**Kick-off: bench and freezer rack for 80 microtubes**

Research labs fill, cap and sort 1.5 and 2.0 mL microcentrifuge tubes by the dozen, then freeze them. They need one rack that holds 80 tubes upright for all of this. We expect 100,000 a year, in several colours.

**Tubes**
- Body 10.0 to 10.8 mm across, rim 13 mm, length 39.0 to 40.6 mm. The cap adds 1 mm in height and spans 18 mm over lip and hinge.
- The 1.5 mL tube tapers over its last 18 mm to a 3.6 mm tip. The 2.0 mL tube has a hemispherical end.
- Tube spacing follows our fraction collector trays: a square grid, 13.1 mm both ways.

**Use**
- A full rack, all caps shut, fits a freezer compartment 250 x 75 x 50 mm high.
- Each tube stands at least 10 mm proud for gripping, leans no more than 5 degrees, and goes in or out with under 1 N.
- Shutting a cap presses a tube down with up to 50 N.
- The rack is carried by its ends in gloved hands. Either end takes 20 N upward.
- A side push at any height up to the caps slides a full rack and doesn't tip it.
- Empty mass is under 150 g.
- There is room for a name, 40 x 6 mm, that doesn't rub on the bench.

**Environment**
- Loaded at -80 C; steamed empty at 121 C for 20 minutes.
- Wiped with 70% ethanol or dilute bleach. Rinsed with water, then turned over to drain.

**Making**
We mould plastic labware. Our tools have no slides, and moulded walls must stay between 0.7 and 4.5 mm. Each press has one operator, and there is no assembly line.

The designer's answer:

**1. Five rows of sixteen**

The 13.1 mm grid and the freezer compartment settle the layout. Six rows need 5 x 13.1 + 11.4 = 76.9 mm for the holes alone, over the 75 mm limit. Four rows of twenty need 19 x 13.1 + 11.4 = 260 mm, over 250 mm. Five rows of sixteen take 63.8 x 207.9 mm and leave room for walls and for something to hold at each end. The rack comes out at 225 x 67 mm.

**2. One block with blind wells**

Two perforated plates on legs would use less plastic, but the lower plate would still have to carry 50 N at every tip, and somebody would have to join the tiers. There is no assembly line. I choose one moulded block, 28 mm high, with 80 blind wells.

The low block also settles tipping. It stands on edges 63 mm apart. The tallest capped tube reaches 45 mm above the bench, so a push there tips the rack only if friction exceeds 31.5 / 45 = 0.70. Smooth plastic on a bench is well below that.

**3. A well that suits both tubes**

- **Depth.** The well is 26 mm deep over a 2 mm floor. A 39 mm tube stands 13 mm proud. The full-diameter body starts 18 mm above the tip, so the top 8 mm of the well surrounds it. A well of 18 mm would hold only the taper.
- **Bore.** It is 11.0 mm at its foot and widens by 0.5 degree a side to 11.4 mm under the mouth. A 10.8 mm tube drops in by its own weight. The mouth has a 0.5 mm radius as a lead-in.
- **Seat.** A 90 degree cone steers the 1.5 mL tip into a pocket 4.2 mm across at its floor, 4.8 mm at its mouth and 1.7 mm deep. On a bare cone, a sideways push would let the tip climb. The round end of a 2.0 mL tube stops in the cone, clear of the pocket floor.
- **Lean.** A 1.5 mL tube with a 10.0 mm body has 0.68 mm of play at the mouth and 0.30 mm at the pocket, over 23.8 mm of height: 2.4 degrees. A 2.0 mL tube whose round end is pushed up the cone to the bore wall has 1.2 mm over 18.6 mm: 3.7 degrees.

**4. Rims that nearly touch**

The given pitch leaves 0.1 mm between 13 mm rims. Moulding shrinkage may therefore miss its planned value by no more than 0.1 / 13.1 = 0.76% before the rims of upright tubes touch. Caps that span 18 mm can't all point along a row. Turned to 45 degrees, they have 18.5 mm from centre to centre and clear by 0.5 mm.

**5. Polypropylene, coloured through**

Polystyrene softens below 121 C, and polyethylene is close to melting there. Polycarbonate stands the heat but loses strength with repeated steaming. Polypropylene takes the steam, ethanol and bleach, and it moulds well in thin walls. Its weakness is the cold: it is brittle at -80 C. Colour goes into the resin, so there is no coating to wear off.

**6. Taking out the thick plastic**

Left solid, the plastic between four wells would be over 7 mm thick, past our 4.5 mm limit. The rack would weigh about 192 g (212 cm³ at 0.905 g/cm³). I core it from below:

- The base is hollow, 5 mm deep, inside a rim about 2 mm thick. A conical cup under each well keeps the seat supported.
- 60 round holes, one between every four wells, taper from 5.3 mm at the hollow to 4.6 mm near the top. They leave 1.1 to 1.3 mm to the bores.
- 38 small three-cornered holes do the same between the outer wells and the walls.
- All 98 stop 2 mm below the deck, so spills can't run through them to the bench.

This brings the mass to 132 g. The rim and all 80 cups stand in one plane, so cap force goes straight down to the bench.

**7. Ends to carry by**

A finger recess in the end wall would be an undercut, and our tools have no slides. A ledge at deck level would put the thumb against the end tubes' rims. One at the base would leave no room for fingers. I put a 3 mm thick tab at half height, nearly as wide as the rack. Its underside is 12.5 mm above the bench and reaches 7.5 mm out.

For 20 N at the tab's edge, the moment is 20 x 7.5 = 150 N mm. If the 1.2 mm end wall below the tab took all of it over 66 mm, the stress would be 150 / (66 x 1.2² / 6) = 9.5 MPa, about a third of polypropylene's yield strength at room temperature, some 30 MPa.

**8. A place for a name, and for the gate**

The deck has only about 0.7 mm between mouths. The flat on top of a tab is 5.6 mm deep, short of the 6 mm asked, and thumbs would rub the ink there. On the underside, a name could be written or read only with the rack emptied and turned over. I put it on the front long wall, which stays in view and doesn't rub on the bench.

The field is a frosted strip, 100 x 12 mm, halfway up the wall. With 1 degree of draft, a coarse texture risks scuffing as the rack leaves the tool, so I choose a fine one, VDI 3400 ref 21. The toolmaker has still to confirm that it releases from polypropylene at that angle. Left smooth, the wall would still have the room.

The melt enters at the middle of a bar under the middle row, which halves the flow path compared with gating at one end. The gate leaves a 3 mm dimple, and the bar's underside is 0.8 mm above the bench to keep it clear.

The bar is 4 mm wide. At 7 mm it would be up to 5.8 mm thick between wells, past our 4.5 mm limit; at 4 mm it reaches 4.1 mm. The price is a narrower path for the melt: filling through this bar and its small gate has still to be worked out.

**9. Making it**

1. Use a single-cavity, two-plate tool, cut 1.6% oversize for shrinkage. Even a one-minute cycle makes 100,000 racks in about 1,670 hours.
2. Put the 80 well pins in the moving half. The rack shrinks onto them, stays there as the tool opens, and is then stripped off.
3. Form the long walls, base and cores in the fixed half. The long walls lean in 1 degree toward the base, and the round cores taper 1 degree a side.
4. Run the parting along the deck's long edges and step it down to the tab tops. The end walls above the tabs have 3 degrees, which gives the closing steel 0.66 mm of lead over the step.
5. Clip the sprue, cool the rack lying flat, then drill off the stub in a jig.

**10. Assembly**

1. There are no bought parts and nothing to join.
2. The user drops the tubes in from above and turns the caps to 45 degrees.

**11. Check against the brief**

Filling through the 4 mm bar and its gate is still to be worked out. It holds up the release, since it may alter the tool. So do the thick corners at the tabs, which must be thinned first.

| Target | Verdict |
|---|---|
| 80 tubes on a 13.1 mm grid | Met |
| Fits 250 x 75 x 50 mm, full | Met: 225 x 68 x 45 mm with caps at 45 degrees |
| All caps shut | To be tested: rims clear by 0.1 mm nominally, and tubes with play will touch |
| 10 mm proud | Met: 13 mm or more |
| Lean under 5 degrees | Met: 3.7 degrees at worst |
| In or out under 1 N | Met in a clean well with clear neighbours: the tube is loose in the bore, so only its weight of a few hundredths of a newton counts. To be tested in a full rack, where rims can touch |
| 50 N on a tube | Met: every cup stands on the bench, and if one doesn't quite touch, its floor sees 50 / (π x 3.6 x 2) = 2.2 MPa shear, against about 30 / √3 = 17 MPa at yield |
| 20 N at either end | Met at room temperature for a spread load; one fingertip, and any lift at -80 C, to be tested |
| Carried in gloved hands | To be tested: the 12.5 mm under a tab takes fingertips, but may be tight in thick freezer gloves |
| Slides before tipping | Met for friction below 0.70 |
| Under 150 g | Met: 132 g |
| Name, 40 x 6 mm | Met: 100 x 12 mm on the front long wall, in view with the rack full. The toolmaker has still to confirm its texture |
| -80 C, loaded | To be tested: a knock or drop may crack it |
| 121 C steam, empty | To be tested for bow over repeated cycles |
| Ethanol and bleach | Met by the material |
| Drains upside down | Missed in part: the wells empty, but the hollow base and core holes then face up and must be shaken out. The rack's instructions must call for a rinse from above while it stands upright, when the closed deck keeps water out of them. The labs have still to be asked whether that suits them |
| No slides | Met |
| Walls 0.7 to 4.5 mm | On the limit: up to 4.1 mm in the gate's bar; the gate packs it directly, but sink remains a risk. The uncored corners where the tabs join the block reach about 4.5 mm and must be thinned before release |
| One operator, no assembly | Met: clipping and drilling only |

First mouldings also need checks for lengthwise bow, which would make the rack rock, and for knit lines behind the well pins.

design.py (build123d, millimetres) builds the pieces and their assembly, and ends with product, the parts list, where each made piece names the folder of its shop programs. Its other words: bodies: what moves as one, the first standing still; joints: a tree, each at 0 in the pose drawn; holds_by: the pair that keeps a setting, or hand, or load; loose: taken away before the rest moves; stops: copies that meet at the end of a range; order: each copy with the way it comes from, and how far; show: about six seconds of the product at work; tube: a soft hose that may be pinched shut; carries: the load of its use; yearly: how many are made in a year; spec: the ratings, loads, sizes and flows of such a product; turn: leaves its place by turning.

FILE: design.py
"""80-well microtube rack: one polypropylene moulding for 1.5 and 2.0 mL tubes."""
from math import cos, radians, sin, tan

from build123d import *


# Block
LENGTH, WIDTH, HEIGHT = 225, 67, 28
DECK_LENGTH = 210.5
FOOT_LENGTH = 210  # the ends step in under the tabs
SIDE_DRAFT, END_DRAFT = 1, 0.5
STEP_DRAFT = 3  # end walls above the tabs, where the mould shuts steel on steel
BASE_RADIUS = 1.5

# Carrying tabs, at half height
TAB_THICKNESS, TAB_RADIUS, ROOT_RADIUS = 3, 3, 1
TAB_TOP = (HEIGHT + TAB_THICKNESS) / 2
TAB_UNDER = TAB_TOP - TAB_THICKNESS

# Wells: rack hole for 1.5 and 2.0 mL microcentrifuge tubes, 11.0 to 11.6
COLUMNS, ROWS, PITCH = 16, 5, 13.1
BORE, BORE_DRAFT = 11, 0.5  # at the foot of the bore
LEAD_IN = 0.5  # radius round the mouth
FLOOR = 2
POCKET_FLAT, POCKET_MOUTH, POCKET_DEPTH = 4.2, 4.8, 1.7  # holds the tip of a 1.5 mL tube
SEAT_SLOPE = 45  # cone that steers the tip into the pocket and seats a 2.0 mL tube
POCKET_RADIUS = 0.3  # round the pocket's floor

# Underside
RIM_WALL, RIM_RADIUS, HOLLOW, CORE_DRAFT = 2, 1, 5, 1  # the base is hollow inside a standing rim
CUP_FOOT, CUP_TOP = 5.5, 12  # cone round each seat, which stands on the bench
CORE_HOLE = 5.5  # cores out the plastic between four wells
EDGE_CORE, EDGE_CORE_RADIUS = 2.6, 0.8  # three-cornered, between two wells and a wall
EDGE_CORE_OUT = 4.3  # from the line of the outer wells
DECK_WALL, CORE_CHAMFER = 2, 0.5  # at the ends of the core holes
BAR_SPAN, BAR_WIDTH = 7 * PITCH, 4  # leads the melt from the gate, and is slim to stay under 4.5 thick
BAR_LIFT = 0.8  # keeps the gate off the bench
GATE_DIMPLE, DRILL_POINT = 3, 118  # left where the sprue is drilled off

# Writing field, halfway up the front long wall; frosted in the mould and drawn smooth
FIELD_SIZE, FIELD_TEXTURE = (100, 12), "VDI 3400 ref 21"

# 1.5 mL microcentrifuge tube with its snap cap
TUBE_D, TUBE_LENGTH, TUBE_WALL = 10.8, 39, 0.8
TUBE_CONE, TUBE_TIP = 18, 3.6
RIM_D, RIM_HEIGHT = 13, 1.2
CAP_HEIGHT, CAP_SPAN, CAP_LIP = 1, 18, 5
STRAP_WIDTH, STRAP_THICKNESS = 4, 0.4  # the living hinge is drawn as two leaves
PLUG_DEPTH, PLUG_WALL, PLUG_LEAD, PLUG_PRESS = 2.5, 0.8, 0.4, 0.2  # the bead is that much over the tube's bore
TUBE_AT = (-5.5 * PITCH, -2 * PITCH, FLOOR)  # third well of the front row
TUBE_TURN = 45  # lips and hinges clear their neighbours on the diagonal
TUBE_LIFT, CAP_OPEN = 30, 150
CAP_FORCE = 50  # N, a thumb that shuts a cap

UPRIGHT = (Align.CENTER, Align.CENTER, Align.MIN)


def lean(height, angle):
    return height * tan(radians(angle))


def make_well():
    """The room in one well: tip pocket, seat and drafted bore."""
    pocket_top = FLOOR + POCKET_DEPTH
    seat_top = pocket_top + lean((BORE - POCKET_MOUTH) / 2, SEAT_SLOPE)
    with BuildPart() as well:
        with BuildSketch(Plane.XZ) as section:
            Polygon((0, FLOOR), (POCKET_FLAT / 2, FLOOR), (POCKET_MOUTH / 2, pocket_top), (BORE / 2, seat_top),
                    (BORE / 2 + lean(HEIGHT - seat_top, BORE_DRAFT), HEIGHT), (0, HEIGHT), align=None)
            fillet(section.vertices().group_by(Axis.Y)[0].sort_by(Axis.X)[-1], POCKET_RADIUS)
        revolve(axis=Axis.Z)
    return well.part


def make_core_hole():
    depth = HEIGHT - DECK_WALL
    with BuildPart() as hole:
        Cone(CORE_HOLE / 2, CORE_HOLE / 2 - lean(depth, CORE_DRAFT), depth, align=UPRIGHT)
        chamfer(hole.edges().sort_by(Axis.Z)[-1], CORE_CHAMFER)
    return hole.part


def make_edge_core():
    """Its flat side faces the wall, toward +x, and its draft follows the bores."""
    with BuildPart() as core:
        with BuildSketch() as section:
            RegularPolygon(EDGE_CORE / 2, 3, major_radius=False, rotation=180)
            fillet(section.vertices(), EDGE_CORE_RADIUS)
        extrude(amount=HEIGHT - DECK_WALL)
        draft(core.faces().sort_by(Axis.Z)[1:-1], Plane.XY, BORE_DRAFT)
        chamfer(core.edges().group_by(Axis.Z)[-1], CORE_CHAMFER)
    return core.part


def make_block():
    """The outside of the rack, with its two tabs."""
    with BuildPart() as block:
        with BuildSketch(Plane.XZ) as side:
            Polygon((0, 0), (FOOT_LENGTH / 2 - lean(TAB_UNDER, END_DRAFT), 0), (FOOT_LENGTH / 2, TAB_UNDER),
                    (LENGTH / 2 - lean(TAB_THICKNESS, SIDE_DRAFT), TAB_UNDER), (LENGTH / 2, TAB_TOP),
                    (DECK_LENGTH / 2 + lean(HEIGHT - TAB_TOP, STEP_DRAFT), TAB_TOP),
                    (DECK_LENGTH / 2, HEIGHT), (0, HEIGHT), align=None)
            tab_roots = [v for v in side.vertices() if 0 < v.Y < HEIGHT and v.X < LENGTH / 2 - TAB_RADIUS]
            fillet(tab_roots, ROOT_RADIUS)
            mirror(about=Plane.YZ)
        extrude(amount=WIDTH, both=True)

        # The long walls lean in from deck to base
        with BuildSketch(Plane.YZ):
            base = WIDTH / 2 - lean(HEIGHT, SIDE_DRAFT)
            Polygon((-base, 0), (base, 0), (WIDTH / 2, HEIGHT), (-WIDTH / 2, HEIGHT), align=None)
        extrude(amount=LENGTH, both=True, mode=Mode.INTERSECT)

        tab_corners = [e for e in block.edges() if abs(e.center().X) > LENGTH / 2 - 1 and e.length < WIDTH / 2]
        fillet(tab_corners, TAB_RADIUS)
        fillet(block.edges().group_by(Axis.Z)[0], BASE_RADIUS)
    return block.part


def make_rack():
    block, well, core_hole, edge_core = make_block(), make_well(), make_core_hole(), make_edge_core()
    with BuildPart() as rack:
        add(block)

        # Hollow base, with a cup under each well
        with BuildSketch():
            RectangleRounded(FOOT_LENGTH - 2 * RIM_WALL, WIDTH - 2 * (lean(HEIGHT, SIDE_DRAFT) + RIM_WALL), RIM_RADIUS)
        extrude(amount=HOLLOW, taper=CORE_DRAFT, mode=Mode.SUBTRACT)
        with GridLocations(PITCH, PITCH, COLUMNS, ROWS):
            Cone(CUP_FOOT / 2, CUP_TOP / 2, HOLLOW, align=UPRIGHT)

        # Bar along the middle row, with the gate's dimple
        with BuildSketch(Plane.XY.offset(BAR_LIFT)):
            SlotCenterToCenter(BAR_SPAN, BAR_WIDTH)
        extrude(amount=HOLLOW - BAR_LIFT, taper=-CORE_DRAFT)
        with Locations((0, 0, BAR_LIFT)):
            Cone(GATE_DIMPLE / 2, 0, lean(GATE_DIMPLE / 2, 90 - DRILL_POINT / 2), align=UPRIGHT, mode=Mode.SUBTRACT)

        # Core holes, between the wells and along the four walls
        with GridLocations(PITCH, PITCH, COLUMNS - 1, ROWS - 1):
            add(core_hole, mode=Mode.SUBTRACT)
        for across, along, angle in ((ROWS, COLUMNS, 90), (COLUMNS, ROWS, 0)):
            with PolarLocations((across - 1) * PITCH / 2 + EDGE_CORE_OUT, 2, angle), GridLocations(0, PITCH, 1, along - 1):
                add(edge_core, mode=Mode.SUBTRACT)

        with GridLocations(PITCH, PITCH, COLUMNS, ROWS):
            add(well, mode=Mode.SUBTRACT)
        fillet(rack.edges().filter_by(GeomType.CIRCLE).group_by(Axis.Z)[-1], LEAD_IN)
    return rack.part


def make_tube():
    """Bought ware that the rack holds; its tip is the origin."""
    r, tip, under_rim = TUBE_D / 2, TUBE_TIP / 2, TUBE_LENGTH - RIM_HEIGHT
    with BuildPart() as tube:
        with BuildSketch(Plane.XZ):
            Polygon((0, 0), (tip, 0), (r, TUBE_CONE), (r, under_rim), (RIM_D / 2, under_rim), (RIM_D / 2, TUBE_LENGTH),
                    (r - TUBE_WALL, TUBE_LENGTH), (r - TUBE_WALL, TUBE_CONE), (tip - TUBE_WALL, TUBE_WALL), (0, TUBE_WALL), align=None)
        revolve(axis=Axis.Z)
        with Locations((CAP_SPAN / 2, 0, TUBE_LENGTH)):
            Box(CAP_SPAN / 2 - r, STRAP_WIDTH, STRAP_THICKNESS, align=(Align.MAX, Align.CENTER, Align.MAX))
    return tube.part


def make_cap():
    """The tube's cap, with lip, plug and hinge leaf; the middle of its underside is the origin."""
    bead = (TUBE_D + PLUG_PRESS) / 2 - TUBE_WALL
    with BuildPart() as cap:
        with BuildSketch():
            Circle(RIM_D / 2)
            SlotOverall(CAP_SPAN / 2, CAP_LIP, align=(Align.MAX, Align.CENTER))
        extrude(amount=CAP_HEIGHT)
        Box(CAP_SPAN / 2, STRAP_WIDTH, STRAP_THICKNESS, align=(Align.MIN, Align.CENTER, Align.MIN))
        with BuildSketch(Plane.XZ):
            Polygon((bead - PLUG_WALL, 0), (bead - PLUG_WALL, -PLUG_DEPTH), (bead - PLUG_LEAD, -PLUG_DEPTH),
                    (bead, -PLUG_DEPTH / 2), (bead - PLUG_PRESS / 2, 0), align=None)
        revolve(axis=Axis.Z)
    return cap.part


if __name__ == "__main__":
    assembly = Compound(children=[
        Location() * make_rack(),  # Rack-1
        Location(TUBE_AT, TUBE_TURN) * make_tube(),  # Tube-1
        Location(TUBE_AT, TUBE_TURN) * Pos(Z=TUBE_LENGTH) * make_cap(),  # Cap-1
    ])


def on_tube(x, z):
    """A point in the plane of the tube's hinge and lip, z above its rim."""
    return list(Vector(TUBE_AT) + Vector(x, 0, TUBE_LENGTH + z).rotate(Axis.Z, TUBE_TURN))


CAP_TOP, TUBE_RIM = on_tube(0, CAP_HEIGHT), on_tube(0, -RIM_HEIGHT / 2)
HINGE, LIP = on_tube(CAP_SPAN / 2, 0), on_tube(-CAP_SPAN / 2, 0)
HINGE_AXIS = list(Vector(0, 1, 0).rotate(Axis.Z, TUBE_TURN))
UNDER_TAB = [LENGTH / 2 - TAB_RADIUS, 0, TAB_UNDER]
LONG_WALL = [0, -WIDTH / 2, HEIGHT / 2]
GRAMS = 132
WEIGHT = round(GRAMS * 0.00981, 1)  # N
# N mm to roll the empty rack over its base's long edge onto its side, then over the deck's edge
ROLL = [[start + a, round(WEIGHT * (arm * cos(radians(a)) - rise * sin(radians(a))) / 2)]
        for start, arm, rise in ((0, WIDTH, HEIGHT), (91, HEIGHT, WIDTH)) for a in (0, 30, 60, 89)]
TUBE = {"bought": "microcentrifuge tube 1.5 mL", "material": "PP", "finish": "clear", "prop": True}
product = {
    "name": "80-well microtube rack",
    "yearly": 100000,
    "pieces": {
        "Rack": {"folder": "rack", "material": "PP", "finish": "#f87434 plastic"},
        "Tube": {**TUBE, "grams": 0.8},
        "Cap": {**TUBE, "grams": 0.2},
    },
    "bodies": {"rack": ["Rack-1"], "tube": ["Tube-1"], "cap": ["Cap-1"]},
    "joints": [{"name": "tube", "type": "turn-slide", "on": "rack", "moves": "tube", "at": TUBE_AT, "axis": [0, 0, 1],
                "range": {"slide": [0, TUBE_LIFT], "turn": [-180, 180]}, "loose": True},
               {"name": "cap", "type": "hinge", "on": "tube", "moves": "cap", "at": HINGE, "axis": HINGE_AXIS,
                "range": [0, CAP_OPEN], "holds_by": ["Cap-1", "Tube-1"]}],
    "stops": [{"joint": "tube.slide", "at": 0, "between": ["Tube-1", "Rack-1"]},
              {"joint": "cap", "at": 0, "between": ["Cap-1", "Tube-1"]}],
    "order": [{"put": ["Rack-1"]}, {"put": ["Tube-1", "Cap-1"], "from": [0, 0, 1], "travel": TUBE_LIFT}],
    "show": [{"move": {"tube.slide": TUBE_LIFT}, "seconds": 1.5}, {"move": {"tube.slide": 0}, "seconds": 1.5},
             {"move": {"cap": CAP_OPEN}, "seconds": 1.5}, {"move": {"cap": 0}, "seconds": 1.5}],
    "carries": [{"on": ["Rack-1"], "newtons": CAP_FORCE}],
    "spec": {
        "size": [LENGTH, WIDTH, None],  # the tube stands above the rack's own height
        "grams": GRAMS,
        "loads": [{"on": "Rack-1", "newtons": CAP_FORCE, "way": [0, 0, -1], "at": TUBE_AT},
                  {"on": "Rack-1", "newtons": 20, "way": [0, 0, 1], "at": UNDER_TAB}],
        "mates": [["Rack-1", "tube 1.5 hole"], ["Rack-1", "tube 2 hole"]],
        "wetted": ["Rack-1"],  # by spills and cleaning only; the sample stays in its tube
        "meets": ["water", "ethanol", "bleach", "autoclave"],
        "range_c": [-80, 121],
        "acts": [
            {"act": "tube into hole", "joint": "tube.slide", "from": TUBE_LIFT, "to": 0, "grip": "Cap-1", "at": CAP_TOP,
             "hold": "Rack-1", "by": [["Tube-1", "Rack-1"]], "curve": [[TUBE_LIFT, -0.01], [0, -0.01]], "source": "worked"},
            {"act": "snap cap open", "joint": "cap", "from": 0, "to": CAP_OPEN, "grip": "Cap-1", "at": LIP, "hold": "Tube-1",
             "by": [["Cap-1", "Tube-1"]], "curve": [[0, 0], [4, 15], [15, 1], [CAP_OPEN, 0.5]], "source": "usual values"},
            {"act": "snap cap close", "joint": "cap", "from": CAP_OPEN, "to": 0, "grip": "Cap-1", "at": CAP_TOP, "hold": "Rack-1",
             "by": [["Cap-1", "Tube-1"]], "curve": [[CAP_OPEN, 0.5], [15, 1], [4, 30], [0, CAP_FORCE]], "source": "usual values"},
            {"act": "tube from hole", "joint": "tube.slide", "from": 0, "to": TUBE_LIFT, "grip": "Tube-1", "at": TUBE_RIM,
             "hold": "Rack-1", "by": [["Tube-1", "Rack-1"]], "curve": [[0, 0.01], [TUBE_LIFT, 0.01]], "source": "worked"},
            # In these three the whole rack moves against the bench
            {"act": "slide on the bench", "mate": "bench", "from": 0, "to": 100, "grip": "Rack-1", "at": LONG_WALL,
             "by": ["friction of the base"], "curve": [[0, 0.45], [1, 0.35], [100, 0.35]], "source": "worked"},
            {"act": "lift", "mate": "bench", "from": 0, "to": 100, "grip": "Rack-1", "at": UNDER_TAB,
             "by": ["weight"], "curve": [[0, WEIGHT], [100, WEIGHT]], "source": "worked"},
            {"act": "turn over to drain", "mate": "bench", "from": 0, "to": 180, "grip": "Rack-1", "at": LONG_WALL,
             "by": ["weight"], "curve": ROLL, "source": "worked"},
        ],
    },
}
